**Background**

A group of regional water utilities doses its works with lime, soda ash and salt. These arrive in dusty paper or woven sacks of 25 to 50 kg, which staff lift by hand from pallets to hoppers. The utilities want to end this, and will buy by joint tender a hand-guided, air-powered manipulator arm that lifts one sack at a time.

**Goals**

- Lift any sack up to 50 kg, 360 mm wide and 120 mm thick.
- Pick from a pallet deck 144 mm above the floor, and raise the sack by at least 1,650 mm.
- Serve pallets and hoppers that stand 1.7 to 3.0 m from the machine's centre, over 220 degrees, at every height.
- Turn the sack by 120 degrees each way.
- Need no more than 50 N of push from the operator.
- Handle 200 sacks in an eight-hour shift.
- Keep hold of the sack if the air fails or a hose bursts, and refuse to let go of one that still hangs.

**Constraints**

- Volume: about 120 a year.
- Price: 9,500 euros ex works.
- Compressed air at 6 bar is on site. The dosing rooms have no electrical supply for the machine.
- The rooms are damp and dusty.
- The roof can't carry anything. The floor is a sound concrete slab, and may be drilled for fixings up to M12.
- Footprint on the floor: 1.5 x 1.5 m at most.
- Mass: 350 kg at most, since older works have weak access floors on the way in.
- The maker is a small steel fabricator. It can't pay for patterns or dies at this volume, and its milling machine travels only 1 m.

# The design

**What the load does to a long arm**

The sack weighs 50 kg, and I allow 35 kg for what hangs with it. At 3.86 m from the first hinge that makes 85 × 9.81 × 3.86 = 3.2 kN m. The arm, boom and lift cylinder add about 1.2, so the hinge sees 4.4 kN m and the foot of the machine about 4.7. These moments settle most of the structure.

The roof carries nothing, so an overhead rail is out and I stand the arm on a column. Could it stand free? The machine and sack weigh 3.4 kN, which on a 625 mm half-base resists 2.1 kN m. Ballast would need another 400 kg or so, and a base wide enough to do without would be 2.7 m across. Both break the brief, so the base is a welded grid of 80 x 45 channel, 1,290 x 1,250, held by four M12 anchors. A 190 x 6 column tube has a section modulus of 155 cm³, so it bends to 30 MPa and leans 0.19 degrees.

**Reaching round the column**

Two upright hinges let the operator walk the sack anywhere in a ring. The arm is 1,870 long, the head frame puts the boom's pivot 490 beyond the elbow, and the boom is 1,500.

A hinge on top of the column would turn full circle, but its pin could be held only from above. I put the sleeve beside the column, 175 off its axis, so that the arm grips it from above and below like a gate. The swing is then 254 degrees, which is enough.

Each sleeve holds two opposed tapered roller bearings. In the swing hinge they sit about 170 apart: 4.4 kN m / 0.17 m = 26 kN each, against a static rating of about 88 kN for a 32010. The elbow has 1.9 kN m over 113 mm, or 17 kN, against about 44 for a 32006. With the elbow square, the arm's twist bends the 50 mm swing pin to an estimated 90 MPa, so it is tempered 42CrMo4. A bush slides in each lower boss, so the nut sets the bearings without bending the yoke. Lip seals keep dust out.

A leaning column makes a free arm drift. A slit phenolic collar on each hinge, drawn shut by disc springs, drags with 40 N m at the swing and 28 at the elbow, where I estimate 21 of drift. The collar's tail is screwed to a lug on the arm, so it has no lash.

**Lifting without electricity**

One 100 mm air cylinder pushes the boom. At 6 bar it gives 4.7 kN, and its 393 mm lever on the level boom makes 1.85 kN m against 1.36 needed. At the top of travel, 14 degrees up, it still has 1.68 against 1.32. The boom is 30 x 50 x 3 tube. The 85 kg beyond the rod's lugs bends it to 367 N m / 5.3 cm³ = 69 MPa.

From 40 degrees down to 14 up, the boom's tip rises 1,325 mm, which is short of the brief. A wider angle and a longer hanger could make it up. But low down the tip moves outward 0.8 mm for each millimetre it rises, just where the sack lies among others. So I hang a second cylinder, 63 x 525, under the tip. It lifts straight up and brings the total to 1,850. It pulls with 1.68 kN against 0.80. Needing less pressure than the boom, it draws in first and lets out last.

A parallel linkage would keep the gripper upright, but it costs a second boom and more pivots. Two crossed pins do it for the price of one small block, and keep bending out of the rod. The barrel turns on its rod as the wrist. A flat bar sliding in a guide carries that turning to a buffer, 150 degrees each way, before the hoses pull taut.

**Holding a dusty sack**

Suction cups leak on woven sacks. I use two slotted, folded jaws that close under the sack, joined by a link so that it stays centred. Each has a 63 x 40 cylinder on a 58 mm lever, which gives about 107 N m with the jaws shut and 6 bar. Half a sack on a shut jaw's tip asks about 245 N × 0.085 m = 21. A regulator sets the grip from 2 to 6 bar.

Pilot-operated checks screwed into the lift and drop cylinders' own ports hold the height. No hose lies behind them. A double check keeps the jaws shut without air.

To stop a hanging sack being dropped, the gripper hangs on a spring preloaded to 340 N, against 295 of its own weight and the valve plunger. A sack draws it down 4 mm onto a shoulder. After 1.5 mm, at (340 − 295 + 1.5 × 21) / 9.81 = 7.8 kg, a plunger valve shuts the jaws' opening line.

**Making 120 a year from stock**

The price and the volume rule out cast hinge heads. Frames are sawn tube and laser-cut plate in S235 and S355, welded and then painted against the damp. Hinge sleeves, bosses and pins are turned. Cylinders, valves, bearings and fasteners are bought to standard sizes.

The arm is longer than the mill's travel, so its main tube is made in three: a 312 mm root piece and a short end block are coped there, and the 1,440 mm tube between them is sawn and butt-welded. Welding pulls the arm's hinges out of line, so its two bosses and the elbow's sleeve are bored after its last weld, with the far end on a trestle. The boom turns on its pivot pin in two bronze bushes at its root.

**Hoses, assembly and service**

The 10 mm supply hose climbs inside the column, follows the arm, bows over the elbow's axis and loops at the boom's tip with length for the drop and the wrist. Valves and a stop button sit at the handle; a lockable shut-off and filter-regulator sit on the column at 900.

On site the base is shimmed by 15 at most, anchored with screws 35 to 50 long, and takes the column. Then come bearings and seals, arm, head frame, boom, lift cylinder, and the gripper built up on the bench. The gripper's floor unbolts and brings the jaw cylinders down with it. Hinges and the boom's root have grease nipples.

**Check against the brief**

- 50 kg: cylinders meet it over the whole travel. The welds still need a proof load, and a fatigue sum for 200 sacks a shift.
- Sack size: to be tested, as is sliding the jaws under a sack on the deck.
- Pallet deck: met on a level floor without shims, but not surely on the thickest. There the tips stand 145 above the floor fully open, dip to 124 as they close, and end at 142, which is 2 under the deck. If that were their height on the bare floor, any thick shims would use it up. So I allow 15 of shims and cut the column tube shorter by as much: without shims the tips come 15 lower, and end at 127. Welding tolerances could use up the 2 on the thickest shims: they have to be summed, and the column tube cut shorter still if they do. The reach must still be tested on site.
- Lift: met, 1,850. But the lever passes 2 m after about 1,440, so the last part is out of comfortable reach. The handle must hold both levers 1,650 − 1,440 = 210 lower, with the stop button at their height, and be tried beside neighbouring sacks and at the deck, where the levers then stand only 2,000 − 1,650 = 350 above the floor.
- Working ring: met. With the boom at its lowest and the swing at its end, it still reaches 3.4 m from the column's axis; folded, it comes in to 1.5 m or less. The swing is 254 degrees.
- Turning: met, 150 degrees each way.
- Push: missed by the sum, and to be tested. Drag asks 40 / 1.22 = 33 N sideways with the arm folded, but a straight arm resists a pull toward the column more. At 3.0 m with the boom low, such a pull passes about 0.85 m from the elbow and takes (28 + 21) / 0.85 = 58 N against the drift. Led straight in, the sack also turns the swing, 0.46 times as far as the elbow, and that makes (28 + 21 + 0.46 × 40) / 0.85 = 79 N. The arm must be stiffened until the elbow's drift and drag are more than halved, and its mass worked out again.
- 200 sacks: the pace is met, since a full rise at an estimated 0.10 m/s takes 19 s of the 144 available. Wear is to be tested.
- Air failure and release: provided for, to be tested. I expect the interlock to shut between 5 and 10 kg.
- Burst hose: missed in two places. Once the lift lever is let go, height is held whichever hose bursts. But while it is held at "down", a burst lift hose bypasses the valve's exhaust throttle, and the sack sinks faster than 0.3 m/s; the dampers named below must limit that too. And two short closing hoses inside the gripper lie between the jaws' check and their cylinders. If one of them bursts, the jaws lose their grip. The housing shields them, and they need regular inspection. A pilot-operated check must go into each jaw cylinder's own closing port, if need be with a larger housing.
- Footprint: met, about 1.35 m with the supply hose.
- Mass: met as drawn, about 300 kg. The stiffer arm, the jaws' checks and the dampers must stay within the 50 left.
- Damp and dust: not shown. Paint and seals help, but zinced, blackened and bare aluminium parts face wet lime, soda ash and salt. Finishes that withstand these have to be chosen before release.
- Price: not costed, and must be, against the 9,500 euros, before release. Stock sections, standard cylinders, the single boom and the lack of special castings serve it.

The other weak spot is a sack that tears. The shut-in air is a spring, and could throw the empty gripper up by an estimated 0.35 to 0.6 m. Throttles on the idle ports damp this but don't stop it. Rod locks are open while the lever is held, so both lifting cylinders need oil dampers that limit their speed of rise and of sinking; size, mass and price have to be worked out. The operator's instructions warn of it all the same: let go and step back when a sack tears.

The model that follows still lacks five changes: the lower levers, the stiffer arm, the jaws' checks, the dampers and the finishes that withstand the damp and dust. I hold back its release for all of them, the jaws' checks and the dampers first.

design.py (build123d, millimetres) builds the pieces and their assembly, and ends with product, the parts list, where each made piece names the folder of its shop programs. Its other words: bodies: what moves as one, the first standing still; joins: how the copies of a body hold; joints: a tree, each at 0 in the pose drawn; holds_by: the pair that keeps a setting, or hand, or load; stops: copies that meet at the end of a range; loops: pins that close a linkage; followers: pushed along until they touch; springs: their two ends; cables: drawn only; order: each copy with the way it comes from, and how far; show: about six seconds of the product at work; stands: false if it is held, hung or bolted down; mounted: what a wall, door or bench holds; in_place: wound, tied or threaded where it sits; carries: the load of its use; yearly: how many are made in a year; spec: the ratings, loads, sizes and flows of such a product; turn: leaves its place by turning; drives: what moves each axis; tools: tool points with their payload. Part 1 of 4:

FILE: design.py
"""Pneumatic column manipulator with a sack gripper: two hand-pushed swivels, an air-lifted boom, a hanging air cylinder and two linked, air-driven jaws."""
import math
from collections import namedtuple

from build123d import *


def sin(a):
    return math.sin(math.radians(a))


def cos(a):
    return math.cos(math.radians(a))


def tan(a):
    return math.tan(math.radians(a))


def facing(a, b, c):
    """The angle between sides a and b of a triangle whose third side is c."""
    return math.degrees(math.acos((a * a + b * b - c * c) / (2 * a * b)))


# ---------------------------------------------------------------- pose
SWING, ELBOW, LIFT, WRIST = -32.6, 103.6, -12, -9

# ---------------------------------------------------------------- base: a welded grid of 80 x 45 channel
RAIL_H, RAIL_W, RAIL_T = 80, 45, 8
BASE_X, BASE_Y = 1200, 1250  # between the side rails' webs; over the end rails
COLUMN_RAIL_Y, GRID_X = 200, (0, 300)
GRID_L = BASE_Y / 2 - RAIL_W - COLUMN_RAIL_Y
FOOT_H, PLATE = 70, 8  # PLATE: cheeks and lugs
PAD_L, PAD_T, SHIMS = 60, 10, 15  # shims under the pads level the base; SHIMS: the thickest allowed, by which the column tube is cut shorter
ANCHOR_D, ANCHOR_WAY, ANCHOR_AT = 16, 20, (24, 27)  # from the base's corner; the site's M12 anchors are drilled, set and keyed from above, through both flanges of the side rail
ANCHOR_WASHER = (13.5, 24, 8)  # DIN 7989, slid in from the foot's open side; tightened to 20 kN, a screw presses it on the pad with 80 MPa
BASE_TOP = FOOT_H + RAIL_H

# ---------------------------------------------------------------- column
FOOT_PLATE, FOOT_PLATE_T, DRAIN_D = 400, 15, 30
BOLT_AT, BOLT_HOLE = 174, 18  # eight M16
COLUMN_NUT_HOLE = 19  # in the rails, for the 18.8 spigot of a weld nut DIN 929 M16
COLUMN_D, COLUMN_T, COLUMN_TOP = 190, 6, 2395  # the heights of the column's top and of all it carries are those on the thickest shims; the model stands on none
RIB = 10  # gussets, cap and saddles
COLUMN_Z = BASE_TOP + FOOT_PLATE_T
COLUMN_L = COLUMN_TOP - SHIMS - RIB - COLUMN_Z
GUSSET_W, GUSSET_H, GUSSET_LAND = 108, 280, 8
HINGE_SIDE, HINGE_OUT = -50, 175  # where the swing hinge stands beside the column
SADDLE_ROOT, SADDLE_Z = 170, (2210, 2300)  # across the saddles' horns, which reach round to the column's flanks
AIR_SIDE, FILTER_Z, AIR_HOLE_Z = 135, 900, 1060  # the air service unit, on the column's back
FILTER_PAD, FILTER_PITCH = (100, 25, 15), 76
GROMMET_D, CAP_HOSE = 20, (20, 45)

# ---------------------------------------------------------------- the two upright hinges: A1 swings the arm, A2 is the elbow
# head: across, high, across its flats; cup, width, cup_w: an ISO 355 bearing; seal, seal_w: an ISO 6194 seal; top_l, low_l: the bosses over and under the sleeve
Swivel = namedtuple("Swivel", "pin head thread_l cup width cup_w seal seal_w sleeve bore sleeve_l boss top_l low_l")
# With the elbow square, the twist of the loaded arm bends A1's pin to 90 MPa and tilts its bearings 2.3 minutes.
A1 = Swivel(pin=50, head=(62, 8, 55), thread_l=40, cup=80, width=20, cup_w=15.5, seal=60, seal_w=8,  # bearing 32010
            sleeve=90, bore=70, sleeve_l=210, boss=80, top_l=120, low_l=70)
A2 = Swivel(pin=30, head=(38, 6, 32), thread_l=34, cup=55, width=17, cup_w=13, seal=38, seal_w=7,  # bearing 32006
            sleeve=65, bore=49, sleeve_l=150, boss=50, top_l=72, low_l=65)
PIN_PLAY, PIN_THREAD, CONE_IN, SEAT_TIGHT = 0.02, 20, 10, 0.04  # the seats are P7
HINGE_GAP, BUSH_OUT = 5, 2
SEAL_IN = 1  # from the sleeve's end
NIPPLE_SIDE = 110  # grease nipple
STOP_R, STOP_D, STOP_L, BUFFER_D, BUFFER_L = 70, 30, 60, 50, 55  # the elbow's stop
EDGE = 0.5  # lead-in on bores and shaft ends

# Each hinge has a drag brake: a slit collar that disc springs draw shut with 810 N. Its tail, opposite the slit, is screwed tight to a lug of the arm, so it has no lash.
COLLAR_T, COLLAR_RING, COLLAR_EARS, COLLAR_SLIT, COLLAR_R, COLLAR_TAIL = 12, 9, 48, 8, 14, 19  # the laminate is brittle: deep ears and tail, with wide roots
BRAKE_BOLT_OUT, BRAKE_LUG_OUT = 18, 32  # from the drum
BRAKE_LUG, BRAKE_HOLE_Z, BRAKE_HOLE = (20, 23), 16, 7  # wide and high; from the lug's foot
SWING_DRUM, ELBOW_DRUM = (A1.sleeve - 1, 15), (A2.boss - 1, 19)  # turned lands, across and long
DISC_STACK = (6.2, 12.5, 4.7)  # 5.1 long when free

# ---------------------------------------------------------------- swing arm; sections are width, height, wall
ARM_L, ARM_TUBE, ARM_Z = 1870, (60, 100, 6), 2455
YOKE_TUBE, FRAME_TUBE, LIGHT_TUBE = (50, 60, 5), (40, 50, 4), (40, 40, 4)
ARM_TOP, ARM_UNDER = ARM_Z + ARM_TUBE[1] / 2, ARM_Z - ARM_TUBE[1] / 2
BOSS_COPE, UNDER_COPE, ROOT_COPE, HEEL_COPE = 17, 27, 28, 32  # from a hinge's axis to the horns of a coped tube
ARM_ROOT, ARM_END = 340, 90  # two short pieces are coped on the mill, and the long tube is butt-welded between them; both hinges are bored after the last weld
ROOT_TUBE = (*ARM_TUBE[:2], 8)  # a thicker wall where the boss and the strut are welded on
STRUT_X, STRUT_FOOT = 185, 2110
SWING_BOSS_Z = COLUMN_TOP - A1.sleeve_l - HINGE_GAP - A1.low_l
HEEL_Z = SWING_BOSS_Z + 6 + YOKE_TUBE[1] / 2
KNEE_X, BRACE_SLOPE = 1620, 10
UNDER_Z = ARM_UNDER - LIGHT_TUBE[1] / 2
BRACE_L = (KNEE_X - STRUT_X - YOKE_TUBE[0]) / cos(BRACE_SLOPE)
ELBOW_TOP = 2515
SWING_PAD, PAD_STUD = (40, 20), (8, 10)  # a screwed buffer on each side of the arm's heel, where it meets the column
SWING_PAD_X = math.sqrt(HINGE_OUT**2 - (COLUMN_D / 2 + YOKE_TUBE[0] / 2 + SWING_PAD[1]) ** 2)
ARM_CLAMPS = (420, 950, 1500)
CAP_T, VENT_D, VENT_X = 3, 4, 160

# ---------------------------------------------------------------- head frame
POST_X, POST_TOP, SHOE_L = 345, 2736, 110
POST_MID = POST_X + FRAME_TUBE[1] / 2
UPPER_Z = ELBOW_TOP + HINGE_GAP + FRAME_TUBE[1] / 2
ELBOW_BOSS_Z = ELBOW_TOP - A2.sleeve_l - HINGE_GAP - A2.low_l
POST_FOOT = ELBOW_BOSS_Z + 4
LOWER_Z = POST_FOOT + LIGHT_TUBE[1] / 2
DIAGONAL_SLOPE, DIAGONAL_Z = 24, 2569  # its centre line at the boss
DIAGONAL_L = (POST_X - A2.boss / 2) / cos(DIAGONAL_SLOPE)
DIAGONAL_SEAT = UPPER_Z + FRAME_TUBE[1] / 2 - DIAGONAL_Z
DIAGONAL_CLAMP = 60  # on its top, where it keeps the supply hose over the elbow's axis
PIVOT_X, PIVOT_Z, CYLINDER_DROP = 490, 2714, 415
CHEEK_GAP, CHEEK_LAP, CHEEK_R = FRAME_TUBE[0], 13, 22
CHEEK_L = PIVOT_X - POST_X - FRAME_TUBE[1] + CHEEK_LAP
POST_BOLT_Z, POST_CLAMP_Z = 2316, 2648
LINER_D, LINER_T = 12, 1.5  # keeps the clip's bolt from crushing the post

# ---------------------------------------------------------------- boom
BOOM_L, BOOM_TUBE, BOOM_TAIL, BOOM_END, BOOM_BEVEL = 1500, (30, 50, 3), 32, 75, 45  # the tube begins behind the root's pin and ends before the tip's
BOOM_UNDER = BOOM_TUBE[1] / 2
PIVOT_D, PIVOT_THREAD, BUSH_D, BOOM_HOLE, BOOM_BOSS_L = 20, 12, 24, 32, 36
BOOM_BOSS_D = BOOM_HOLE - 0.2
BOOM_BUSH_L, THRUST_WASHER_D, RUN_PLAY, END_PLAY = 14, 29, 0.05, 0.4  # END_PLAY: on each side, between welded cheeks
BUSH_FLANGE = (CHEEK_GAP - BOOM_BOSS_L) / 2 - END_PLAY
ROD_PIN = (1060, -53)
LUG_W, LUG_LAP, LUG_R, BOOM_CLAMP = 76, 20, 20, 930
TIP_CHEEK_L, TIP_CHEEK_H, TIP_CHEEK_R = 150, 38, 18

# ---------------------------------------------------------------- lift cylinder, ISO 15552, 100 x 375; its stop tube ends the boom's rise at 14 degrees
BORE, STROKE, ROD_D, STOP_TUBE = 100, 375, 25, 145
CAP, CAP_L, TIE_PITCH, BARREL_D = 110, 36, 89, 106
BODY_L = 138 + STROKE + STOP_TUBE
EYE_L, EYE_W, EYE_PLATE = 41, 25, 14  # spherical rear eye, MP6
ROD_OUT, ROD_NUT, ROD_END_L, ROD_END_W = 51, 10, 77, 25
G12, G38, G14 = (20.955, 1.814), (16.662, 1.337), (13.157, 1.337)  # ports, ISO 228 G1/2, G3/8 and G1/4
SHORTEST = EYE_L + BODY_L + ROD_OUT + ROD_NUT + ROD_END_L
CRANK, CRANK_LAG = math.hypot(*ROD_PIN), math.degrees(math.atan2(-ROD_PIN[1], ROD_PIN[0]))
LIFT_LOW, LIFT_HIGH = (facing(CRANK, CYLINDER_DROP, length) - 90 + CRANK_LAG for length in (SHORTEST, SHORTEST + STROKE))
ROD_X, ROD_Z = CRANK * cos(LIFT - CRANK_LAG), CYLINDER_DROP + CRANK * sin(LIFT - CRANK_LAG)
CYLINDER_L, CYLINDER_SLOPE = math.hypot(ROD_X, ROD_Z), math.degrees(math.atan2(ROD_Z, ROD_X))

# ---------------------------------------------------------------- drop cylinder, 63 x 525: it hangs plumb by its rod from two crossed pins, and turns on the rod as the wrist
# The boom gives 1325 of the 1850 lift and this cylinder the rest, which brings the jaws' tips down to a pallet's deck.
BLOCK_L, BLOCK_W, BLOCK_TOP, BLOCK_SHOULDER, BLOCK_FILLET = 35, ROD_END_W, 18, 20, 6  # the tip block
SWAY_DROP, TONGUE_END, TIP_BUSH_D = 46, 14, 23  # from the tip's pin to the pin across it
FORK_L, FORK_W, FORK_SLOT, FORK_DEPTH, FORK_END, BIG_PIN_D = 64, 32, 16, 32, 19, 16  # ISO 8140 clevis for M16 x 1.5
FORK_NECK_D, FORK_NECK_L = 26, 24
TONGUE_T = FORK_SLOT - 0.2
DROP_BORE, DROP_STROKE, DROP_ROD, DROP_THREAD, DROP_ROD_OUT = 63, 525, 20, 16, 23
DROP_D, DROP_CAP, DROP_CAP_L, DROP_PORT_R, DROP_SPIGOT, DROP_GLAND = 70, 76, 30, 36, 8, 32
DROP_L = 90 + DROP_STROKE
DROP_PITCH, DROP_TAP, DROP_HOLE = 38, 18, 11  # four M10 in each cap
DROP_TOP = -SWAY_DROP - FORK_L - DROP_ROD_OUT
DROP_SIDE, DROP_BANDS = 95, (210, 440)  # where its ports and hoses lie
DROP_AT = (22, 0)  # on the hood, toward the handle's weight: empty or loaded, the gripper hangs within 0.7 degrees of plumb

# ---------------------------------------------------------------- wrist stop; heights from the rod's shoulder
# A flat bar slides in a guide on the drop's head, and takes the barrel's turning up to an arm on the clevis's neck, whatever the stroke.
# The arm meets a buffer 150 degrees to each side, before the hoses are taut. 100 N on the handle twist the bar to 75 MPa.
WRIST_SIDE, WRIST_BAR, WRIST_BAR_R, WRIST_BAR_L = 20, (25, 8), 54, 575  # behind the barrel
WRIST_HUB, WRIST_ARM_W, WRIST_PLAY = 45, 16, 0.2
WRIST_STOP_T, WRIST_STOP_R, WRIST_STOP_END, WRIST_BUFFER = 12, 38, 10, (22, 12)  # it stays inside the hoses that turn round it
WRIST_GUIDE_T, WRIST_GUIDE_END, WRIST_SLOT = 12, 16, (36, WRIST_BAR[1] + 0.4)
WRIST_ARM_Z = FORK_NECK_L - WRIST_PLAY - PLATE
CROSS_PIN_D, CROSS_PIN_Z = 5, WRIST_ARM_Z - WRIST_STOP_T / 2  # a spring pin through stop, clevis and rod, which keeps the wrist from unscrewing them
DOWEL_D, DOWEL_L, DOWEL_SEAT = 10, 24, 9.98  # ISO 2338 m6, pressed in

# ---------------------------------------------------------------- hanger; heights from the underside of its flange
# The gripper's 270 N and the interlock plunger's 25 hang on a spring that is preloaded to 340. A sack draws the gripper down 4 onto a shoulder, which lets the plunger out.
HANGER_FLANGE, HANGER_BORE, HANGER_GAP, HANGER_TRAVEL = (78, 12), (17, 6.5), 1, 4  # across and thick; the screws' counterbores
HANGER_D, HANGER_THREAD, HANGER_THREAD_L, HANGER_DOWEL_R = 20, 12, 22, 30
HANGER_SLEEVE_D, HANGER_SLEEVE_L, HANGER_ROOM, HANGER_HOLE = 38, 84, 32, 32  # the spring's room; the hole in the hood
HANGER_BUSH_D, HANGER_BUSH_L, HANGER_GUIDE_FLANGE = 23, 15, 4
HANGER_WIRE, HANGER_COIL, HANGER_TURNS, HANGER_FREE, HANGER_FITTED = 4, 30, 7, 66, 50  # 21 N/mm
HANGER_SEAT = HANGER_BUSH_L + 1
HANGER_GRIP = HANGER_SLEEVE_L + HANGER_TRAVEL + HANGER_GUIDE_FLANGE
INTERLOCK_AT, INTERLOCK_EAR, INTERLOCK_T, INTERLOCK_NECK = (44, -44), 14, 3, 12  # on a plate between the flange and the cylinder

# ---------------------------------------------------------------- gripper; heights from the housing's underside
SHEET, HOUSE_L, HOUSE_W, HOUSE_H = 5, 382, 245, 175
HOUSE_IN = HOUSE_W - 2 * SHEET
SHOULDER_Z, SHOULDER_SLOPE, HOOD_IN, HOOD_R, HOOD_LEG = 85, 32, 13, 6, 96
SHOULDER_X = HOUSE_L / 2 - (HOUSE_H - SHOULDER_Z) * tan(SHOULDER_SLOPE)
HOOD_BEND = 90 - SHOULDER_SLOPE
HOOD_FLAT = SHOULDER_X - HOOD_IN - (HOOD_R + SHEET) * tan(HOOD_BEND / 2)
FLOOR_L, FLOOR_T, FLOOR_NOTCH = 204, 8, (24, 32)  # it unbolts, and the jaws' cylinders swing down with their fittings to hand
FLOOR_BAR, FLOOR_BAR_L, FLOOR_PITCH = 15, 100, 70
JAW_X, JAW_Z, JAW_SHAFT_D, JAW_THREAD = 165, 35, 16, 10
JAW_TUBE_D, JAW_TUBE_BORE, JAW_BUSH_D, JAW_BUSH_L, JAW_BUSH_FLANGE = 30, 18, 20, 20, 2
JAW_TUBE_L, JAW_SEAT_L = HOUSE_IN - 2 * (JAW_BUSH_FLANGE + END_PLAY), JAW_BUSH_L + 3
JAW_T, JAW_W, JAW_NECK, JAW_R = 5, 360, 224, 8
JAW_SPREAD, JAW_BEND = 36, 49  # the upper panel's lean; the fold to the lower panel
JAW_HEEL, JAW_FLARE, JAW_UPPER, JAW_LOWER = 10, (46, 108), 122, 91
SLOT_L, SLOT_W, SLOT_PITCH, UPPER_SLOT_X, LOWER_SLOT_X = 48, 32, 69, 82, 46
LEVER_L, LEVER_R, LEVER_T, LEVER_AT, CLEVIS_PIN_D = 58, 12, 10, 153, 12
JAW_CYL_X, JAW_CYL_Y, JAW_CYL_Z = -72, 60, 50  # its rear pin
JAW_BORE, JAW_STROKE, JAW_SHORTEST, JAW_BODY = 63, 40, 183, (76, 21, 121)  # ISO 21287; its body across, and from the rear pin
CYL_FOOT, CYL_FOOT_T, CYL_FOOT_R, CYL_FOOT_BOLTS, PIN_SPACER_D = (-29, 18), 15, 15, (-18, 7), 22  # heel and toe
CLEVIS_W, CLEVIS_SLOT, REAR_CLEVIS_W, REAR_CLEVIS_SLOT = 24, 12.4, 70, 40  # ISO 8140 on the rod, MP2 at the rear
LEVER_X, LEVER_Z = JAW_X + LEVER_L * cos(LEVER_AT) - JAW_CYL_X, JAW_Z + LEVER_L * sin(LEVER_AT) - JAW_CYL_Z
JAW_CYL_L, JAW_CYL_SLOPE = math.hypot(LEVER_X, LEVER_Z), math.degrees(math.atan2(LEVER_Z, LEVER_X))
JAW_REACH = math.hypot(JAW_X - JAW_CYL_X, JAW_Z - JAW_CYL_Z)
JAW_OPEN, JAW_CLOSE = (facing(JAW_REACH, LEVER_L, length) - facing(JAW_REACH, LEVER_L, JAW_CYL_L) for length in (JAW_SHORTEST, JAW_SHORTEST + JAW_STROKE))
JAW_PORTS, JAW_PORT_Z = (40, 113), 56  # from the cylinder's rear pin
# A link crosses from two cranks above one jaw's hinge to two below the other's, and keeps the jaws in step within 0.05 degrees.
SYNC_L, SYNC_R, SYNC_AT, SYNC_T = 30, 11, (118, -81.5), 6
SYNC_X, SYNC_Z = 2 * JAW_X + SYNC_L * (cos(SYNC_AT[0]) + cos(SYNC_AT[1])), SYNC_L * (sin(SYNC_AT[0]) - sin(SYNC_AT[1]))
LINK_L, LINK_SLOPE, SYNC_GAP = math.hypot(SYNC_X, SYNC_Z), math.degrees(math.atan2(SYNC_Z, SYNC_X)), CLEVIS_W - 2 * SYNC_T

# ---------------------------------------------------------------- handle and controls
HANDLE_X, HANDLE_Z, HANDLE_TILT = 318, 78, 5
HANDLE_D, HANDLE_T, HANDLE_R, HANDLE_LEG, HANDLE_H, CROSS_BAR_Z = 18, 2, 30, 250, 238, 92
HANDLE_Y = HOUSE_W / 2 + SHEET + HANDLE_D / 2
HANDLE_PLATE, HANDLE_BOLTS, HANDLE_BOLT_Z = (-252, -152, -12, 48), (-226, -186), 31
HANDLE_NUT_HOLE = 10.5  # in the side plates, for the spigot of a weld nut DIN 929 M8
BAR_D, BAR_COPE, BAR_COPE_R = 15, 6, HANDLE_D / 2 + 0.2
PANEL_W, PANEL_T, PANEL_CORNER = 120, 3, 16
PANEL_Z = (CROSS_BAR_Z + BAR_D / 2, HANDLE_H - HANDLE_D / 2)
LIFT_VALVE, JAW_VALVE, STOP_VALVE, GRIP_REGULATOR = (30, 192), (90, 192), (30, 130), (90, 130)  # on the panel
SMALL_NECK, LARGE_NECK = 22, 30  # IEC 60947-5-1 panel holes 22.5 and 30.5
LEVER_THROW, LEVER_PIVOT = 18, 10
LIFT_PORTS, JAW_VALVE_PORTS = ((-9, -27, 10), (9, -27, 4)), ((0, 25, 6), (-8, -25, 6), (8, -25, 6))
STOP_PORTS, REGULATOR_PORTS = ((-9, 8, 10), (9, 8, 10), (0, -10, 6)), ((11, 0, 6), (-11, 0, 6))
LOCK_AT, LOCK_PITCH, LOCK_OUTLETS = (88, 51), 80, (-21, -7, 7, 21)  # on the hood
HOSE_PITCH, PILOT_PITCH, CLAMP_H, CLAMP_SCREW = 21, 39, 16, 3  # clamps for the 10 hoses and the 4 pilot hoses, tapped into the tubes' walls

UP, DOWN = (Align.CENTER, Align.CENTER, Align.MIN), (Align.CENTER, Align.CENTER, Align.MAX)


# ================================================================ sketches that several pieces use
def box_section(width, height, wall, x=0):
    with BuildSketch(Plane.YZ.offset(x)) as section:
        RectangleRounded(width, height, 1.5 * wall)
        RectangleRounded(width - 2 * wall, height - 2 * wall, 0.5 * wall, mode=Mode.SUBTRACT)
    return section.sketch


def channel_section():
    with BuildSketch(Plane.YZ) as section:
        Rectangle(RAIL_H, RAIL_W, align=(Align.CENTER, Align.MIN))
        with Locations((0, RAIL_T)):
            Rectangle(RAIL_H - 2 * RAIL_T, RAIL_W, align=(Align.CENTER, Align.MIN), mode=Mode.SUBTRACT)
    return section.sketch


def outline(points, plane=Plane.XY):
    with BuildSketch(plane) as face:
        with BuildLine():
            Polyline(*points, close=True)
        make_face()
    return face.sketch


def half_section(points):
    """Radius and height, to be revolved about Z."""
    return outline(points, Plane.XZ)


def ring_section(bore, outside, length, edge=EDGE):
    a, b = bore / 2, outside / 2
    return half_section([(a + edge, 0), (b - edge, 0), (b, edge), (b, length - edge), (b - edge, length), (a + edge, length), (a, length - edge), (a, edge)])


def bush_section(bore, seat, length, flange_d, flange):
    """The flange stands on z = 0. The seat is 0.07 tight, and the bore 0.05 over size, by which it closes when pressed in."""
    a, b, edge = (bore + 0.05) / 2, (seat + 0.07) / 2, 0.4
    return half_section([(a + edge, -length), (b - edge, -length), (b, edge - length), (b, 0), (flange_d / 2, 0), (flange_d / 2, flange), (a + edge, flange),
                         (a, flange - edge), (a, edge - length)])


PITCH = {3: 0.5, 4: 0.7, 5: 0.8, 6: 1, 8: 1.25, 10: 1.5, 12: 1.75, 16: 2, 20: 2.5}  # ISO 261 coarse
RELIEF, PILOT_L = {10: 2.5, 12: 3.15, 20: 4}, 1.5


def threaded_end(thread, start, length):
    """From the shoulder at z = start down: the washer's pilot, relief groove, thread and its lead-in."""
    r, depth, groove = thread / 2, 0.7 * PITCH[thread], start - PILOT_L
    return [(r, start), (r, groove), (r - depth, groove), (r - depth, groove - RELIEF[thread]), (r, groove - RELIEF[thread]), (r, start - length + depth),
            (r - depth, start - length), (0, start - length)]


def pin_section(head, shank, grip, thread, length):
    """The head bears on z = 0, and the shank points down."""
    r, top = head[0] / 2, head[1]
    return half_section([(0, top), (r - 1, top), (r, top - 1), (r, 0), (shank / 2, 0), (shank / 2, EDGE - grip), (shank / 2 - EDGE, -grip),
                         *threaded_end(thread, -grip, length)])


def spanner_flats(head):
    """What is milled off a pin's head, so that a spanner holds it while its lock nut is turned."""
    across, high, flats = head
    with BuildPart() as scrap:
        with GridLocations(0, flats + across, 1, 2):
            Box(across, across, high, align=UP)
    return scrap.part


def tapped_section(thread, depth):
    """A blind tapped hole down from z = 0: thread, run-out and the drill's point."""
    core, drilled = round(thread - PITCH[thread], 1) / 2, depth + 2 * PITCH[thread]
    return half_section([(0, 0), (thread / 2, 0), (thread / 2, -depth), (core, -depth), (core, -drilled), (0, -drilled - core / tan(59))])


def tapped_hole(thread, depth):
    with BuildPart() as hole:
        revolve(tapped_section(thread, depth), Axis.Z)
    return hole.part


def peg(start, way, d, length):
    return Solid.make_cylinder(d / 2, length, Plane(start, z_dir=way))


def vent(x, height):
    """In the underside of a tube that its welds close at both ends."""
    return peg((x, 0, 0), (0, 0, -1), VENT_D, height)


def slanted(x, angle):
    """The plane of a tube's sawn end: through x on its axis, its top edge further on by the angle."""
    return Plane((x, 0, 0), z_dir=(cos(angle), 0, -sin(angle)))


def hull(*circles):
    """The outline round circles (x, y, radius), taken anticlockwise; radius 0 is a corner."""
    sides = []
    for (x0, y0, r0), (x1, y1, r1) in zip(circles, circles[1:] + circles[:1]):
        out = math.degrees(math.atan2(y1 - y0, x1 - x0) - math.acos((r0 - r1) / math.hypot(x1 - x0, y1 - y0)))
        sides.append(((x0 + r0 * cos(out), y0 + r0 * sin(out)), (x1 + r1 * cos(out), y1 + r1 * sin(out)), out))
    with BuildSketch() as face:
        with BuildLine():
            for (start, end, out), (following, _, _), (_, _, radius) in zip(sides, sides[1:] + sides[:1], circles[1:] + circles[:1]):
                Line(start, end)
                if radius:
                    TangentArc(end, following, tangent=(-sin(out), cos(out)))
        make_face()
    return face.sketch


# ================================================================ base
def make_side_rail():
    with BuildPart() as rail:
        extrude(channel_section(), BASE_Y / 2, both=True)
        add([peg((x * (BASE_Y / 2 - ANCHOR_AT[1]), -RAIL_H, RAIL_W - ANCHOR_AT[0]), (0, 1, 0), ANCHOR_WAY, 2 * RAIL_H) for x in (-1, 1)], mode=Mode.SUBTRACT)
    return rail.part


def make_end_rail():
    with BuildPart() as rail:
        extrude(channel_section(), BASE_X / 2, both=True)
    return rail.part


def make_column_rail():
    with BuildPart() as rail:
        extrude(channel_section(), BASE_X / 2, both=True)
        with BuildSketch(Plane.XZ):
            with Locations(*[(x, COLUMN_RAIL_Y - BOLT_AT) for x in (-BOLT_AT, 0, BOLT_AT)]):
                Circle(COLUMN_NUT_HOLE / 2)
        extrude(amount=-RAIL_H, mode=Mode.SUBTRACT)
    return rail.part


def make_grid_bar():
    with BuildPart() as bar:
        extrude(channel_section(), GRID_L / 2, both=True)
    return bar.part


def make_foot():
    with BuildPart() as foot:
        extrude(channel_section(), FOOT_H - PAD_T)
    return foot.part


def make_foot_pad():
    with BuildPart() as pad:
        with BuildSketch():
            Rectangle(RAIL_H, PAD_L, align=Align.MIN)
            with Locations(ANCHOR_AT):
                Circle(ANCHOR_D / 2, mode=Mode.SUBTRACT)
        extrude(amount=PAD_T)
    return pad.part


# ================================================================ column
COLUMN_BOLTS = [(x, y) for y in (-BOLT_AT, 0, BOLT_AT) for x in (-BOLT_AT, 0, BOLT_AT) if x or y]


def make_column_plate():
    with BuildPart() as plate:
        with BuildSketch():
            RectangleRounded(FOOT_PLATE, FOOT_PLATE, 12)
            with Locations(*COLUMN_BOLTS):
                Circle(BOLT_HOLE / 2, mode=Mode.SUBTRACT)
            Circle(DRAIN_D / 2, mode=Mode.SUBTRACT)
        extrude(amount=FOOT_PLATE_T)
    return plate.part


def make_column_tube():
    with BuildPart() as tube:
        with BuildSketch():
            Circle(COLUMN_D / 2)
            Circle(COLUMN_D / 2 - COLUMN_T, mode=Mode.SUBTRACT)
        extrude(amount=COLUMN_L)
        add(peg((0, 0, AIR_HOLE_Z - COLUMN_Z), (1, 0, 0), GROMMET_D, COLUMN_D), mode=Mode.SUBTRACT)
    return tube.part


def make_gusset():
    with BuildPart() as gusset:
        extrude(outline([(GUSSET_LAND, 0), (GUSSET_W, 0), (GUSSET_W, GUSSET_LAND), (GUSSET_LAND, GUSSET_H), (0, GUSSET_H), (0, GUSSET_LAND)]), RIB, dir=(0, 0, 1))
    return gusset.part


def saddle_outline():
    """From the column to the swing sleeve, coped half way round the sleeve."""
    root = math.sqrt(COLUMN_D**2 - SADDLE_ROOT**2) / 2
    side = [(0, SADDLE_ROOT / 2), (root + 6, SADDLE_ROOT / 2), (HINGE_OUT, A1.sleeve / 2 + 4), (HINGE_OUT, A1.sleeve / 2)]
    with BuildSketch() as face:
        add(outline([*[(x, -y) for x, y in side], *side[::-1]]))
        with Locations((HINGE_OUT, 0)):
            Circle(A1.sleeve / 2, mode=Mode.SUBTRACT)
    return face.sketch


def make_column_cap():
    with BuildPart() as cap:
        with BuildSketch():
            add(saddle_outline())
            Circle(COLUMN_D / 2 - 2)
            with Locations(CAP_HOSE):
                Circle(GROMMET_D / 2, mode=Mode.SUBTRACT)
        extrude(amount=RIB)
    return cap.part


def make_hinge_saddle():
    with BuildPart() as saddle:
        with BuildSketch():
            add(saddle_outline())
            Circle(COLUMN_D / 2, mode=Mode.SUBTRACT)
        extrude(amount=RIB)
    return saddle.part


def make_filter_pad():
    with BuildPart() as pad:
        Box(*FILTER_PAD, align=UP)
        with GridLocations(FILTER_PITCH, 0, 2, 1):
            Cylinder(3, FILTER_PAD[2], align=UP, mode=Mode.SUBTRACT)  # M6
    return pad.part


# ================================================================ upright hinges: each a pin through two bosses and a sleeve with opposed tapered rollers
def seat(swivel):
    """A bearing's seat, across and deep."""
    return swivel.cup - SEAT_TIGHT, CONE_IN + swivel.width


def drum_section(drum, outside):
    """The turned land that a brake collar grips, from z = 0 up."""
    return [(drum[0] / 2 - EDGE, 0), (drum[0] / 2, EDGE), (drum[0] / 2, drum[1] - EDGE), (outside / 2, drum[1])]


def sleeve_section(swivel, drum=None):
    (across, depth), out = seat(swivel), swivel.sleeve / 2
    inside, rim = [(swivel.bore / 2, depth), (across / 2, depth), (across / 2, 1), (across / 2 + 1, 0)], [(out - EDGE, 0), (out, EDGE)]
    return half_section([*inside, *(drum_section(drum, swivel.sleeve) if drum else rim), *[(r, swivel.sleeve_l - z) for r, z in (inside + rim)[::-1]]])


def make_swing_sleeve():
    with BuildPart() as sleeve:
        revolve(sleeve_section(A1, SWING_DRUM), Axis.Z)
        add(peg((0, 0, A1.sleeve_l / 3), (1, 0, 0), 6, A1.sleeve), mode=Mode.SUBTRACT)  # M6
    return sleeve.part


def make_elbow_sleeve():
    with BuildPart() as sleeve:
        revolve(sleeve_section(A2), Axis.Z)
        add(peg((0, 0, A2.sleeve_l / 3), (1, 0, 0), 6, A2.sleeve), mode=Mode.SUBTRACT)  # M6
    return sleeve.part


def make_arm_boss():
    with BuildPart() as boss:
        revolve(ring_section(A1.pin, A1.boss, A1.top_l, 1), Axis.Z)
    return boss.part


def make_heel_boss():
    with BuildPart() as boss:
        revolve(ring_section(A1.seal, A1.boss, A1.low_l, 1), Axis.Z)
    return boss.part


def make_head_boss():
    with BuildPart() as boss:
        revolve(ring_section(A2.pin, A2.boss, A2.top_l, 1), Axis.Z)
    return boss.part


def make_lower_boss():
    bore, out, top = A2.seal / 2, A2.boss / 2, A2.low_l
    with BuildPart() as boss:
        revolve(half_section([(bore, 1), (bore + 1, 0), (out - 1, 0), (out, 1), *[(r, top - z) for r, z in drum_section(ELBOW_DRUM, A2.boss)[::-1]], (bore + 1, top),
                              (bore, top - 1)]), Axis.Z)
    return boss.part


SEAL_RING_L = CONE_IN + HINGE_GAP


def make_swing_ring():
    with BuildPart() as ring:
        revolve(ring_section(A1.pin, A1.seal - RUN_PLAY, SEAL_RING_L), Axis.Z)
    return ring.part


def make_seal_ring():
    with BuildPart() as ring:
        revolve(ring_section(A2.pin, A2.seal - RUN_PLAY, SEAL_RING_L), Axis.Z)
    return ring.part


def adjuster_l(swivel):
    """A bush that slides in the lower boss, so that the nut sets the bearings and doesn't bend the yoke."""
    return SEAL_RING_L + swivel.low_l + BUSH_OUT


def make_swing_bush():
    with BuildPart() as bush:
        revolve(ring_section(A1.pin, A1.seal - RUN_PLAY, adjuster_l(A1)), Axis.Z)
    return bush.part


def make_adjusting_bush():
    with BuildPart() as bush:
        revolve(ring_section(A2.pin, A2.seal - RUN_PLAY, adjuster_l(A2)), Axis.Z)
    return bush.part


def hinge_pin_section(swivel):
    """The pin's shoulder stays 4 inside the adjusting bush."""
    grip = swivel.top_l + swivel.sleeve_l + 2 * HINGE_GAP + swivel.low_l + BUSH_OUT - 4
    return pin_section(swivel.head, swivel.pin - PIN_PLAY, grip, PIN_THREAD, swivel.thread_l)


def make_swing_pin():
    with BuildPart() as pin:
        revolve(hinge_pin_section(A1), Axis.Z)
        add(spanner_flats(A1.head), mode=Mode.SUBTRACT)
    return pin.part


def make_elbow_pin():
    with BuildPart() as pin:
        revolve(hinge_pin_section(A2), Axis.Z)
        add(spanner_flats(A2.head), mode=Mode.SUBTRACT)
    return pin.part


def make_swing_washer():
    with BuildPart() as washer:
        Cylinder(A1.seal / 2, PLATE, align=UP)
        Hole((PIN_THREAD + 1) / 2)
    return washer.part


def make_stop_post():
    with BuildPart() as post:
        Cylinder(STOP_D / 2, STOP_L, align=UP)
    return post.part


def brake_bolt_x(drum):
    return -drum[0] / 2 - BRAKE_BOLT_OUT


def brake_lug_x(drum):
    return drum[0] / 2 + BRAKE_LUG_OUT


def collar_outline(drum):
    """The ears and the slit lie toward -x, and the tail toward +x, beside the lug."""
    ears, ring = 8 - brake_bolt_x(drum), drum[0] / 2 + COLLAR_RING
    with BuildSketch() as face:
        Circle(ring)
        Rectangle(ears, COLLAR_EARS, align=(Align.MAX, Align.CENTER))
        with Locations((0, PLATE / 2)):
            Rectangle(brake_lug_x(drum) + BRAKE_LUG[0] / 2, COLLAR_TAIL, align=Align.MIN)
        fillet(face.vertices().filter_by(lambda v: abs(math.hypot(v.X, v.Y) - ring) < 0.01 and abs(v.Y) > 1), COLLAR_R)
        Circle(drum[0] / 2, mode=Mode.SUBTRACT)
        Rectangle(2 * ears, COLLAR_SLIT, align=(Align.MAX, Align.CENTER), mode=Mode.SUBTRACT)
    return face.sketch


def collar_holes(drum):
    return [peg((x, -COLLAR_EARS, 0), (0, 1, 0), BRAKE_HOLE, 2 * COLLAR_EARS) for x in (brake_bolt_x(drum), brake_lug_x(drum))]


def make_swing_collar():
    with BuildPart() as collar:
        extrude(collar_outline(SWING_DRUM), COLLAR_T / 2, both=True)
        add(collar_holes(SWING_DRUM), mode=Mode.SUBTRACT)
    return collar.part


def make_elbow_collar():
    with BuildPart() as collar:
        extrude(collar_outline(ELBOW_DRUM), COLLAR_T / 2, both=True)
        add(collar_holes(ELBOW_DRUM), mode=Mode.SUBTRACT)
    return collar.part


def make_brake_lug():
    with BuildPart() as lug:
        Box(BRAKE_LUG[0], PLATE, BRAKE_LUG[1], align=UP)
        add(peg((0, -PLATE, BRAKE_HOLE_Z), (0, 1, 0), BRAKE_HOLE, 2 * PLATE), mode=Mode.SUBTRACT)
    return lug.part


# ================================================================ swing arm
def make_arm_root():
    with BuildPart() as tube:
        extrude(box_section(*ROOT_TUBE, ROOT_COPE), ARM_ROOT - ROOT_COPE)
        Cylinder(A1.boss / 2, 2 * ROOT_TUBE[1], mode=Mode.SUBTRACT)
    return tube.part


def make_arm_tube():
    with BuildPart() as tube:
        extrude(box_section(*ARM_TUBE, ARM_ROOT), ARM_L - ARM_ROOT - ARM_END)
        with Locations(*[(x, 0) for x in ARM_CLAMPS]):
            Cylinder(CLAMP_SCREW / 2, ARM_TUBE[1], align=UP, mode=Mode.SUBTRACT)  # M3
    return tube.part


def make_arm_end():
    with BuildPart() as block:
        with Locations((BOSS_COPE, 0)):
            Box(ARM_END - BOSS_COPE, *ARM_TUBE[:2], align=(Align.MIN, Align.CENTER, Align.CENTER))
        Cylinder(A2.sleeve / 2, ARM_TUBE[1], mode=Mode.SUBTRACT)
    return block.part


def make_arm_strut():
    with BuildPart() as strut:
        extrude(box_section(*YOKE_TUBE), ARM_UNDER - STRUT_FOOT)
    return strut.part


def make_heel_tube():
    with BuildPart() as tube:
        extrude(box_section(*YOKE_TUBE, HEEL_COPE), STRUT_X - HEEL_COPE)
        Cylinder(A1.boss / 2, 2 * YOKE_TUBE[1], mode=Mode.SUBTRACT)
        add(peg((SWING_PAD_X, -YOKE_TUBE[0], 0), (0, 1, 0), PAD_STUD[0], 2 * YOKE_TUBE[0]), mode=Mode.SUBTRACT)  # M8
    return tube.part


def make_brace():
    with BuildPart() as brace:
        extrude(box_section(*LIGHT_TUBE, -LIGHT_TUBE[1]), BRACE_L + 2 * LIGHT_TUBE[1])
        split(bisect_by=slanted(0, BRACE_SLOPE), keep=Keep.TOP)
        split(bisect_by=slanted(BRACE_L, BRACE_SLOPE / 2), keep=Keep.BOTTOM)
        add(vent(VENT_X, LIGHT_TUBE[1]), mode=Mode.SUBTRACT)
    return brace.part


def make_under_tube():
    with BuildPart() as tube:
        extrude(box_section(*LIGHT_TUBE, -LIGHT_TUBE[1]), ARM_L - KNEE_X - UNDER_COPE + LIGHT_TUBE[1])
        split(bisect_by=slanted(0, -BRACE_SLOPE / 2), keep=Keep.TOP)
        with Locations((ARM_L - KNEE_X, 0)):
            Cylinder(A2.sleeve / 2, 2 * LIGHT_TUBE[1], mode=Mode.SUBTRACT)
    return tube.part


def cap_outline(tube):
    with BuildSketch() as face:
        RectangleRounded(tube[1] - 2, tube[0] - 2, 1.5 * tube[2] - 1)
        Circle(VENT_D / 2, mode=Mode.SUBTRACT)
    return face.sketch


def make_strut_cap():
    with BuildPart() as cap:
        extrude(cap_outline(YOKE_TUBE), CAP_T)
    return cap.part


# ================================================================ head frame
def make_upper_tube():
    with BuildPart() as tube:
        extrude(box_section(*FRAME_TUBE, BOSS_COPE), POST_X - BOSS_COPE)
        Cylinder(A2.boss / 2, 2 * FRAME_TUBE[1], mode=Mode.SUBTRACT)
        add(vent(VENT_X, FRAME_TUBE[1]), mode=Mode.SUBTRACT)
    return tube.part


def make_lower_tube():
    with BuildPart() as tube:
        extrude(box_section(*LIGHT_TUBE, BOSS_COPE), POST_X - BOSS_COPE)
        Cylinder(A2.boss / 2, 2 * LIGHT_TUBE[1], mode=Mode.SUBTRACT)
        add(vent(VENT_X, LIGHT_TUBE[1]), mode=Mode.SUBTRACT)
    return tube.part


def make_post():
    with BuildPart() as post:
        extrude(box_section(*FRAME_TUBE), POST_TOP - POST_FOOT)
        add(peg((POST_BOLT_Z - POST_FOOT, -FRAME_TUBE[0], 0), (0, 1, 0), LINER_D + 0.2, 2 * FRAME_TUBE[0]), mode=Mode.SUBTRACT)
        add(peg((POST_CLAMP_Z - POST_FOOT, 0, 0), (0, 1, 0), CLAMP_SCREW, FRAME_TUBE[0]), mode=Mode.SUBTRACT)  # M3
    return post.part


def make_tube_cap():
    with BuildPart() as cap:
        extrude(cap_outline(FRAME_TUBE), CAP_T)
    return cap.part


def make_post_shoe():
    """Closes the post's foot, and runs on under the lower tube, which the cylinder pushes."""
    with BuildPart() as shoe:
        with BuildSketch():
            Rectangle(SHOE_L, FRAME_TUBE[0], align=(Align.MAX, Align.CENTER))
            with Locations((-FRAME_TUBE[1] / 2, 0)):
                Circle(PLATE / 2, mode=Mode.SUBTRACT)
        extrude(amount=PLATE)
    return shoe.part


def make_post_liner():
    with BuildPart() as liner:
        Cylinder(LINER_D / 2, FRAME_TUBE[0])
        Hole(LINER_D / 2 - LINER_T)
    return liner.part


def make_diagonal():
    with BuildPart() as tube:
        extrude(box_section(*LIGHT_TUBE, -LIGHT_TUBE[1]), DIAGONAL_L + 2 * LIGHT_TUBE[1])
        split(bisect_by=slanted(0, DIAGONAL_SLOPE), keep=Keep.TOP)
        split(bisect_by=slanted(DIAGONAL_L, DIAGONAL_SLOPE), keep=Keep.BOTTOM)
        split(bisect_by=Plane((0, 0, 0), z_dir=(sin(DIAGONAL_SLOPE), 0, cos(DIAGONAL_SLOPE))).offset(DIAGONAL_SEAT), keep=Keep.TOP)  # lies on the upper tube
        add(peg((DIAGONAL_CLAMP, 0, 0), (0, 0, 1), CLAMP_SCREW, LIGHT_TUBE[1]), mode=Mode.SUBTRACT)  # M3
    return tube.part


def make_boom_cheek():
    with BuildPart() as cheek:
        with BuildSketch():
            add(hull((0, 0, CHEEK_R), (-CHEEK_L, 20, 0), (-CHEEK_L, -32, 0)))
            Circle(PIVOT_D / 2, mode=Mode.SUBTRACT)
        extrude(amount=PLATE)
    return cheek.part


def make_cylinder_cheek():
    with BuildPart() as cheek:
        with BuildSketch():
            add(hull((0, 0, CHEEK_R), (-CHEEK_L, 38, 0), (-CHEEK_L, -6, 0)))
            Circle(PIVOT_D / 2, mode=Mode.SUBTRACT)
        extrude(amount=PLATE)
    return cheek.part


# ================================================================ boom
def make_boom_tube():
    with BuildPart() as tube:
        extrude(box_section(*BOOM_TUBE, -BOOM_TAIL), BOOM_L + BOOM_TAIL)
        split(bisect_by=slanted(BOOM_L - BOOM_END, BOOM_BEVEL), keep=Keep.BOTTOM)
        add(peg((0, -BOOM_TUBE[0], 0), (0, 1, 0), BOOM_HOLE, 2 * BOOM_TUBE[0]), mode=Mode.SUBTRACT)
        add(peg((BOOM_CLAMP, 0, 0), (0, 1, 0), CLAMP_SCREW, BOOM_TUBE[0]), mode=Mode.SUBTRACT)  # M3
    return tube.part


def make_boom_boss():
    with BuildPart() as boss:
        revolve(ring_section(BUSH_D, BOOM_BOSS_D, BOOM_BOSS_L), Axis.Z)
        add(peg((0, 0, BOOM_BOSS_L / 2), (1, 0, 0), 6, BOOM_BOSS_D), mode=Mode.SUBTRACT)  # M6
    return boss.part


def make_boom_bush():
    with BuildPart() as bush:
        revolve(bush_section(PIVOT_D, BUSH_D, BOOM_BUSH_L, BOOM_HOLE - 1, BUSH_FLANGE), Axis.Z)
    return bush.part


def make_rod_lug():
    top = -ROD_PIN[1] - BOOM_UNDER + LUG_LAP
    with BuildPart() as lug:
        with BuildSketch():
            add(hull((0, 0, LUG_R), (LUG_W / 2, top, 0), (-LUG_W / 2, top, 0)))
            Circle(PIVOT_D / 2, mode=Mode.SUBTRACT)
        extrude(amount=PLATE)
    return lug.part


PIN_FLOAT = 0.6  # each nut tightens on its pin's shoulder, not on the cheeks
PIVOT_GRIP, ROD_GRIP, JAW_GRIP = CHEEK_GAP + 2 * PLATE + PIN_FLOAT, BOOM_TUBE[0] + 2 * PLATE + PIN_FLOAT, HOUSE_W + PIN_FLOAT
PIVOT_HEAD, JAW_HEAD = (27, 6, 24), (21, 4, 18)  # across, high, across its flats
THREAD_L = {PIVOT_THREAD: 20, JAW_THREAD: 16}


def make_pivot_pin():
    with BuildPart() as pin:
        revolve(pin_section(PIVOT_HEAD, PIVOT_D - RUN_PLAY, PIVOT_GRIP, PIVOT_THREAD, THREAD_L[PIVOT_THREAD]), Axis.Z)
        add(spanner_flats(PIVOT_HEAD), mode=Mode.SUBTRACT)
    return pin.part


def make_rod_pin():
    with BuildPart() as pin:
        revolve(pin_section(PIVOT_HEAD, PIVOT_D - RUN_PLAY, ROD_GRIP, PIVOT_THREAD, THREAD_L[PIVOT_THREAD]), Axis.Z)
        add(spanner_flats(PIVOT_HEAD), mode=Mode.SUBTRACT)
    return pin.part


def make_eye_washer():
    with BuildPart() as washer:
        Cylinder(THRUST_WASHER_D / 2, (CHEEK_GAP - EYE_W) / 2 - END_PLAY, align=UP)
        Hole((PIVOT_D + 0.2) / 2)
    return washer.part


def make_rod_washer():
    with BuildPart() as washer:
        Cylinder(THRUST_WASHER_D / 2, (BOOM_TUBE[0] - ROD_END_W) / 2 - END_PLAY, align=UP)
        Hole((PIVOT_D + 0.2) / 2)
    return washer.part


def make_tip_cheek():
    with BuildPart() as cheek:
        with BuildSketch():
            add(hull((0, 0, TIP_CHEEK_R), (-TIP_CHEEK_L, TIP_CHEEK_H / 2, 0), (-TIP_CHEEK_L, -TIP_CHEEK_H / 2, 0)))
            Circle(PIVOT_D / 2, mode=Mode.SUBTRACT)
        extrude(amount=PLATE)
    return cheek.part


def make_tip_block():
    """Swings on the tip's pin; the drop cylinder's clevis swings across it on the tongue, so that no bending reaches the rod."""
    side = [(TONGUE_T / 2, -SWAY_DROP - TONGUE_END), (TONGUE_T / 2, -BLOCK_SHOULDER), (BLOCK_L / 2, -BLOCK_SHOULDER), (BLOCK_L / 2, BLOCK_TOP)]
    with BuildPart() as block:
        with BuildSketch() as face:
            add(outline([*side, *[(-x, y) for x, y in side[::-1]]]))
            fillet(face.vertices().filter_by(lambda v: abs(v.X) < TONGUE_T and abs(v.Y + BLOCK_SHOULDER) < 1), BLOCK_FILLET)
            Circle(TIP_BUSH_D / 2, mode=Mode.SUBTRACT)
        extrude(amount=BLOCK_W / 2, both=True)
        add(peg((-BLOCK_L, -SWAY_DROP, 0), (1, 0, 0), BIG_PIN_D, 2 * BLOCK_L), mode=Mode.SUBTRACT)
    return block.part


# ================================================================ wrist stop
DROP_SCREWS = [(x * DROP_PITCH / 2, y * DROP_PITCH / 2) for x in (-1, 1) for y in (-1, 1)]
CROSS_PIN_WAY = Vector(sin(WRIST_SIDE), cos(WRIST_SIDE), 0)


def make_wrist_stop():
    """Pinned on the clevis's neck; its lobe carries the buffer's dowel."""
    with BuildPart() as stop:
        with BuildSketch():
            add(hull((0, 0, WRIST_HUB / 2), (WRIST_STOP_R, 0, WRIST_STOP_END)))
            Circle((FORK_NECK_D + WRIST_PLAY) / 2, mode=Mode.SUBTRACT)
            with Locations((WRIST_STOP_R, 0)):
                Circle(DOWEL_SEAT / 2, mode=Mode.SUBTRACT)
        extrude(amount=WRIST_STOP_T)
        add(peg(Vector(0, 0, WRIST_STOP_T / 2) - CROSS_PIN_WAY * WRIST_HUB, CROSS_PIN_WAY, CROSS_PIN_D, 2 * WRIST_HUB), mode=Mode.SUBTRACT)
    return stop.part

def make_wrist_arm():
    """Turns on the clevis's neck, between the stop and the fork; the bar is welded under its end."""
    with BuildPart() as arm:
        with BuildSketch() as face:
            Circle(WRIST_HUB / 2)
            Rectangle(WRIST_BAR_R + WRIST_BAR[0] / 2 + 4, WRIST_ARM_W, align=(Align.MIN, Align.CENTER))
            fillet(face.vertices().filter_by(lambda v: abs(v.Y) > 1), 4)
            Circle((FORK_NECK_D + 0.3) / 2, mode=Mode.SUBTRACT)
        extrude(amount=PLATE)
    return arm.part


def make_wrist_bar():
    with BuildPart() as bar:
        Box(*WRIST_BAR, WRIST_BAR_L, align=DOWN)
    return bar.part


def wrist_guide_outline():
    end = WRIST_BAR_R + (WRIST_SLOT[0] - WRIST_SLOT[1]) / 2
    with BuildSketch() as face:
        add(hull((0, 0, DROP_CAP / 2), (end * cos(WRIST_SIDE), end * sin(WRIST_SIDE), WRIST_GUIDE_END)))
        Circle((DROP_GLAND + 0.2) / 2, mode=Mode.SUBTRACT)
        with PolarLocations(WRIST_BAR_R, 1, WRIST_SIDE):
            SlotOverall(*WRIST_SLOT, mode=Mode.SUBTRACT)
    return face.sketch


def make_wrist_guide():
    with BuildPart() as guide:
        extrude(wrist_guide_outline(), WRIST_GUIDE_T)
        with Locations(*DROP_SCREWS):
            Hole(DROP_HOLE / 2)
    return guide.part


# ================================================================ hanger
def make_hanger_spindle():
    """Screwed under the drop cylinder; its dowel turns the hood with it."""
    with BuildPart() as spindle:
        revolve(pin_section(HANGER_FLANGE, HANGER_D - RUN_PLAY, HANGER_GRIP, HANGER_THREAD, HANGER_THREAD_L), Axis.Z)
        with Locations(*[Location((x, y, 0), (180, 0, 0)) for x, y in DROP_SCREWS]):
            CounterBoreHole(DROP_HOLE / 2, HANGER_BORE[0] / 2, HANGER_BORE[1], HANGER_FLANGE[1])
        with Locations((-HANGER_DOWEL_R, 0)):
            Hole(DOWEL_SEAT / 2)
    return spindle.part


def make_hanger_sleeve():
    """Welded in the hood, which lies on its shoulder; the spring pushes its top against the spindle's flange."""
    seat, room, spigot, out, shoulder, foot = HANGER_BUSH_D / 2, HANGER_ROOM / 2, (HANGER_HOLE - 0.2) / 2, HANGER_SLEEVE_D / 2, -HANGER_GAP - SHEET, -HANGER_SLEEVE_L
    with BuildPart() as sleeve:
        revolve(half_section([(seat + EDGE, 0), (spigot - EDGE, 0), (spigot, -EDGE), (spigot, shoulder), (out, shoulder), (out, foot + EDGE), (out - EDGE, foot),
                              (room + EDGE, foot), (room, foot + EDGE), (room, -HANGER_SEAT), (seat, -HANGER_SEAT), (seat, -EDGE)]), Axis.Z)
    return sleeve.part


def make_hanger_guide():
    """The spring stands on it, and the loaded sleeve lands on its flange."""
    bore, out, rim, top = HANGER_D / 2, (HANGER_ROOM - 0.1) / 2, HANGER_SLEEVE_D / 2, HANGER_GRIP - HANGER_SEAT - HANGER_FITTED
    with BuildPart() as guide:
        revolve(half_section([(bore + EDGE, 0), (rim - EDGE, 0), (rim, EDGE), (rim, HANGER_GUIDE_FLANGE), (out, HANGER_GUIDE_FLANGE), (out, top - EDGE), (out - EDGE, top),
                              (bore + EDGE, top), (bore, top - EDGE), (bore, EDGE)]), Axis.Z)
    return guide.part


def make_hanger_spring():
    with BuildPart() as spring:
        Cylinder(HANGER_COIL / 2, HANGER_FITTED, align=UP)
        Hole(HANGER_COIL / 2 - HANGER_WIRE)
    return spring.part


def make_interlock_plate():
    with BuildPart() as plate:
        with BuildSketch():
            add(hull((0, 0, DROP_CAP / 2), (*INTERLOCK_AT, INTERLOCK_EAR)))
            with Locations(*DROP_SCREWS):
                Circle(DROP_HOLE / 2, mode=Mode.SUBTRACT)
            with Locations(INTERLOCK_AT):
                Circle((INTERLOCK_NECK + 0.5) / 2, mode=Mode.SUBTRACT)
        extrude(amount=INTERLOCK_T)
    return plate.part


# ================================================================ gripper
HANDLE_HOLES = [(HANDLE_X + x * cos(HANDLE_TILT) + HANDLE_BOLT_Z * sin(HANDLE_TILT), HANDLE_Z - x * sin(HANDLE_TILT) + HANDLE_BOLT_Z * cos(HANDLE_TILT))
                for x in HANDLE_BOLTS]


def make_side_plate():
    side = [(HOUSE_L / 2, 0), (HOUSE_L / 2, SHOULDER_Z), (SHOULDER_X, HOUSE_H)]
    with BuildPart() as plate:
        with BuildSketch() as face:
            add(outline([*side, *[(-x, y) for x, y in side[::-1]]]))
            fillet(face.vertices(), 6)
            with Locations((JAW_X, JAW_Z), (-JAW_X, JAW_Z)):
                Circle(JAW_SHAFT_D / 2, mode=Mode.SUBTRACT)
            with Locations(*HANDLE_HOLES):
                Circle(HANDLE_NUT_HOLE / 2, mode=Mode.SUBTRACT)
        extrude(amount=SHEET)
    return plate.part


HOOD_SCREWS = [(LOCK_AT[0], LOCK_AT[1] + side * LOCK_PITCH / 2) for side in (-1, 1)]


def hood_top():
    """The flat between the hood's two folds, seen from inside."""
    with BuildSketch() as top:
        Rectangle(2 * HOOD_FLAT, HOUSE_IN)
        with Locations((DROP_AT[0], -DROP_AT[1])):
            Circle(HANGER_HOLE / 2, mode=Mode.SUBTRACT)
        with Locations((DROP_AT[0] - HANGER_DOWEL_R, -DROP_AT[1])):
            SlotOverall(DOWEL_D + 3, DOWEL_D + 0.3, mode=Mode.SUBTRACT)
        with Locations((LOCK_AT[0], -LOCK_AT[1])):
            SlotOverall(58, 14, rotation=90, mode=Mode.SUBTRACT)
        with Locations(*[(x, -y) for x, y in HOOD_SCREWS]):
            Circle(2, mode=Mode.SUBTRACT)  # M4
    return top.sketch


def fold_section(x, thickness, radius, angle, leg):
    """A fold upward at x and the leg beyond it, seen along the fold."""
    on = lambda r, a, run=0: (x + r * sin(a) + run * cos(a), thickness + radius - r * cos(a) + run * sin(a))
    out = radius + thickness
    with BuildSketch(Plane.XZ) as section:
        with BuildLine():
            ThreePointArc(on(out, 0), on(out, angle / 2), on(out, angle))
            Polyline(on(out, angle), on(out, angle, leg), on(radius, angle, leg), on(radius, angle))
            ThreePointArc(on(radius, angle), on(radius, angle / 2), on(radius, 0))
            Line(on(radius, 0), on(out, 0))
        make_face()
    return section.sketch


def make_hood():
    with BuildPart() as hood:
        extrude(hood_top(), SHEET)
        shoulder = extrude(fold_section(HOOD_FLAT, SHEET, HOOD_R, HOOD_BEND, HOOD_LEG), HOUSE_IN / 2, both=True, mode=Mode.PRIVATE)
        with PolarLocations(0, 2):
            add(shoulder)
    return hood.part


FOOT_BOLTS = [(side * (JAW_CYL_X + x), side * JAW_CYL_Y) for side in (1, -1) for x in CYL_FOOT_BOLTS]
FLOOR_BAR_Y = (HOUSE_IN - FLOOR_BAR) / 2
FLOOR_BOLTS = [(x * FLOOR_PITCH / 2, y * FLOOR_BAR_Y) for y in (-1, 1) for x in (-1, 1)]


def make_floor():
    """Notched at both ends for the jaws' cross link."""
    with BuildPart() as floor:
        with BuildSketch():
            Rectangle(FLOOR_L, HOUSE_IN - 1)
            with GridLocations(FLOOR_L - FLOOR_NOTCH[0], 0, 2, 1):
                Rectangle(*FLOOR_NOTCH, mode=Mode.SUBTRACT)
            with Locations(*FOOT_BOLTS):
                Circle(4.5, mode=Mode.SUBTRACT)
            with Locations(*FLOOR_BOLTS):
                Circle(3.3, mode=Mode.SUBTRACT)
        extrude(amount=FLOOR_T)
    return floor.part


def make_floor_bar():
    with BuildPart() as bar:
        Box(FLOOR_BAR_L, FLOOR_BAR, FLOOR_BAR, align=UP)
        with GridLocations(FLOOR_PITCH, 0, 2, 1):
            Cylinder(3, FLOOR_BAR, align=UP, mode=Mode.SUBTRACT)  # M6
    return bar.part


CYL_FOOT_H, CYL_FOOT_TAP = JAW_CYL_Z - FLOOR_T, 15


def make_cylinder_foot():
    with BuildPart() as foot:
        with BuildSketch():
            add(hull((0, CYL_FOOT_H, CYL_FOOT_R), *[(x, 0, 0) for x in CYL_FOOT]))
            with Locations((0, CYL_FOOT_H)):
                Circle(BIG_PIN_D / 2, mode=Mode.SUBTRACT)
        extrude(amount=CYL_FOOT_T)
        with Locations(*[Location((x, 0, CYL_FOOT_T / 2), (90, 0, 0)) for x in CYL_FOOT_BOLTS]):
            add(tapped_hole(8, CYL_FOOT_TAP), mode=Mode.SUBTRACT)
    return foot.part


def make_pin_spacer():
    with BuildPart() as spacer:
        Cylinder(PIN_SPACER_D / 2, (REAR_CLEVIS_SLOT - CYL_FOOT_T) / 2 - END_PLAY, align=UP)
        Hole((BIG_PIN_D + 0.2) / 2)
    return spacer.part


def jaw_upper():
    side = [(-JAW_HEEL, JAW_NECK / 2), (JAW_FLARE[0], JAW_NECK / 2), (JAW_FLARE[1], JAW_W / 2), (JAW_UPPER, JAW_W / 2)]
    with BuildSketch() as panel:
        add(outline([*[(x, -y) for x, y in side], *side[::-1]]))
        fillet(panel.vertices().filter_by(lambda v: v.X < JAW_UPPER - 1), 6)
        with Locations((UPPER_SLOT_X, 0)):
            with GridLocations(0, SLOT_PITCH, 1, 4):
                SlotOverall(SLOT_L, SLOT_W, mode=Mode.SUBTRACT)
    return panel.sketch


def jaw_lower():
    with BuildSketch() as panel:
        Rectangle(JAW_LOWER, JAW_W, align=(Align.MIN, Align.CENTER))
        fillet(panel.vertices().group_by(Axis.X)[-1], 6)
        with Locations((LOWER_SLOT_X, 0)):
            with GridLocations(0, SLOT_PITCH, 1, 5):
                SlotOverall(SLOT_L, SLOT_W, mode=Mode.SUBTRACT)
    return panel.sketch


def make_jaw_plate():
    fold = Axis((JAW_UPPER, 0, JAW_T + JAW_R), (0, -1, 0))
    with BuildPart() as jaw:
        extrude(jaw_upper(), JAW_T)
        revolve(jaw.faces().sort_by(Axis.X)[-1], fold, JAW_BEND)
        extrude((Pos(JAW_UPPER, 0) * jaw_lower()).rotate(fold, JAW_BEND), JAW_T)
    return jaw.part
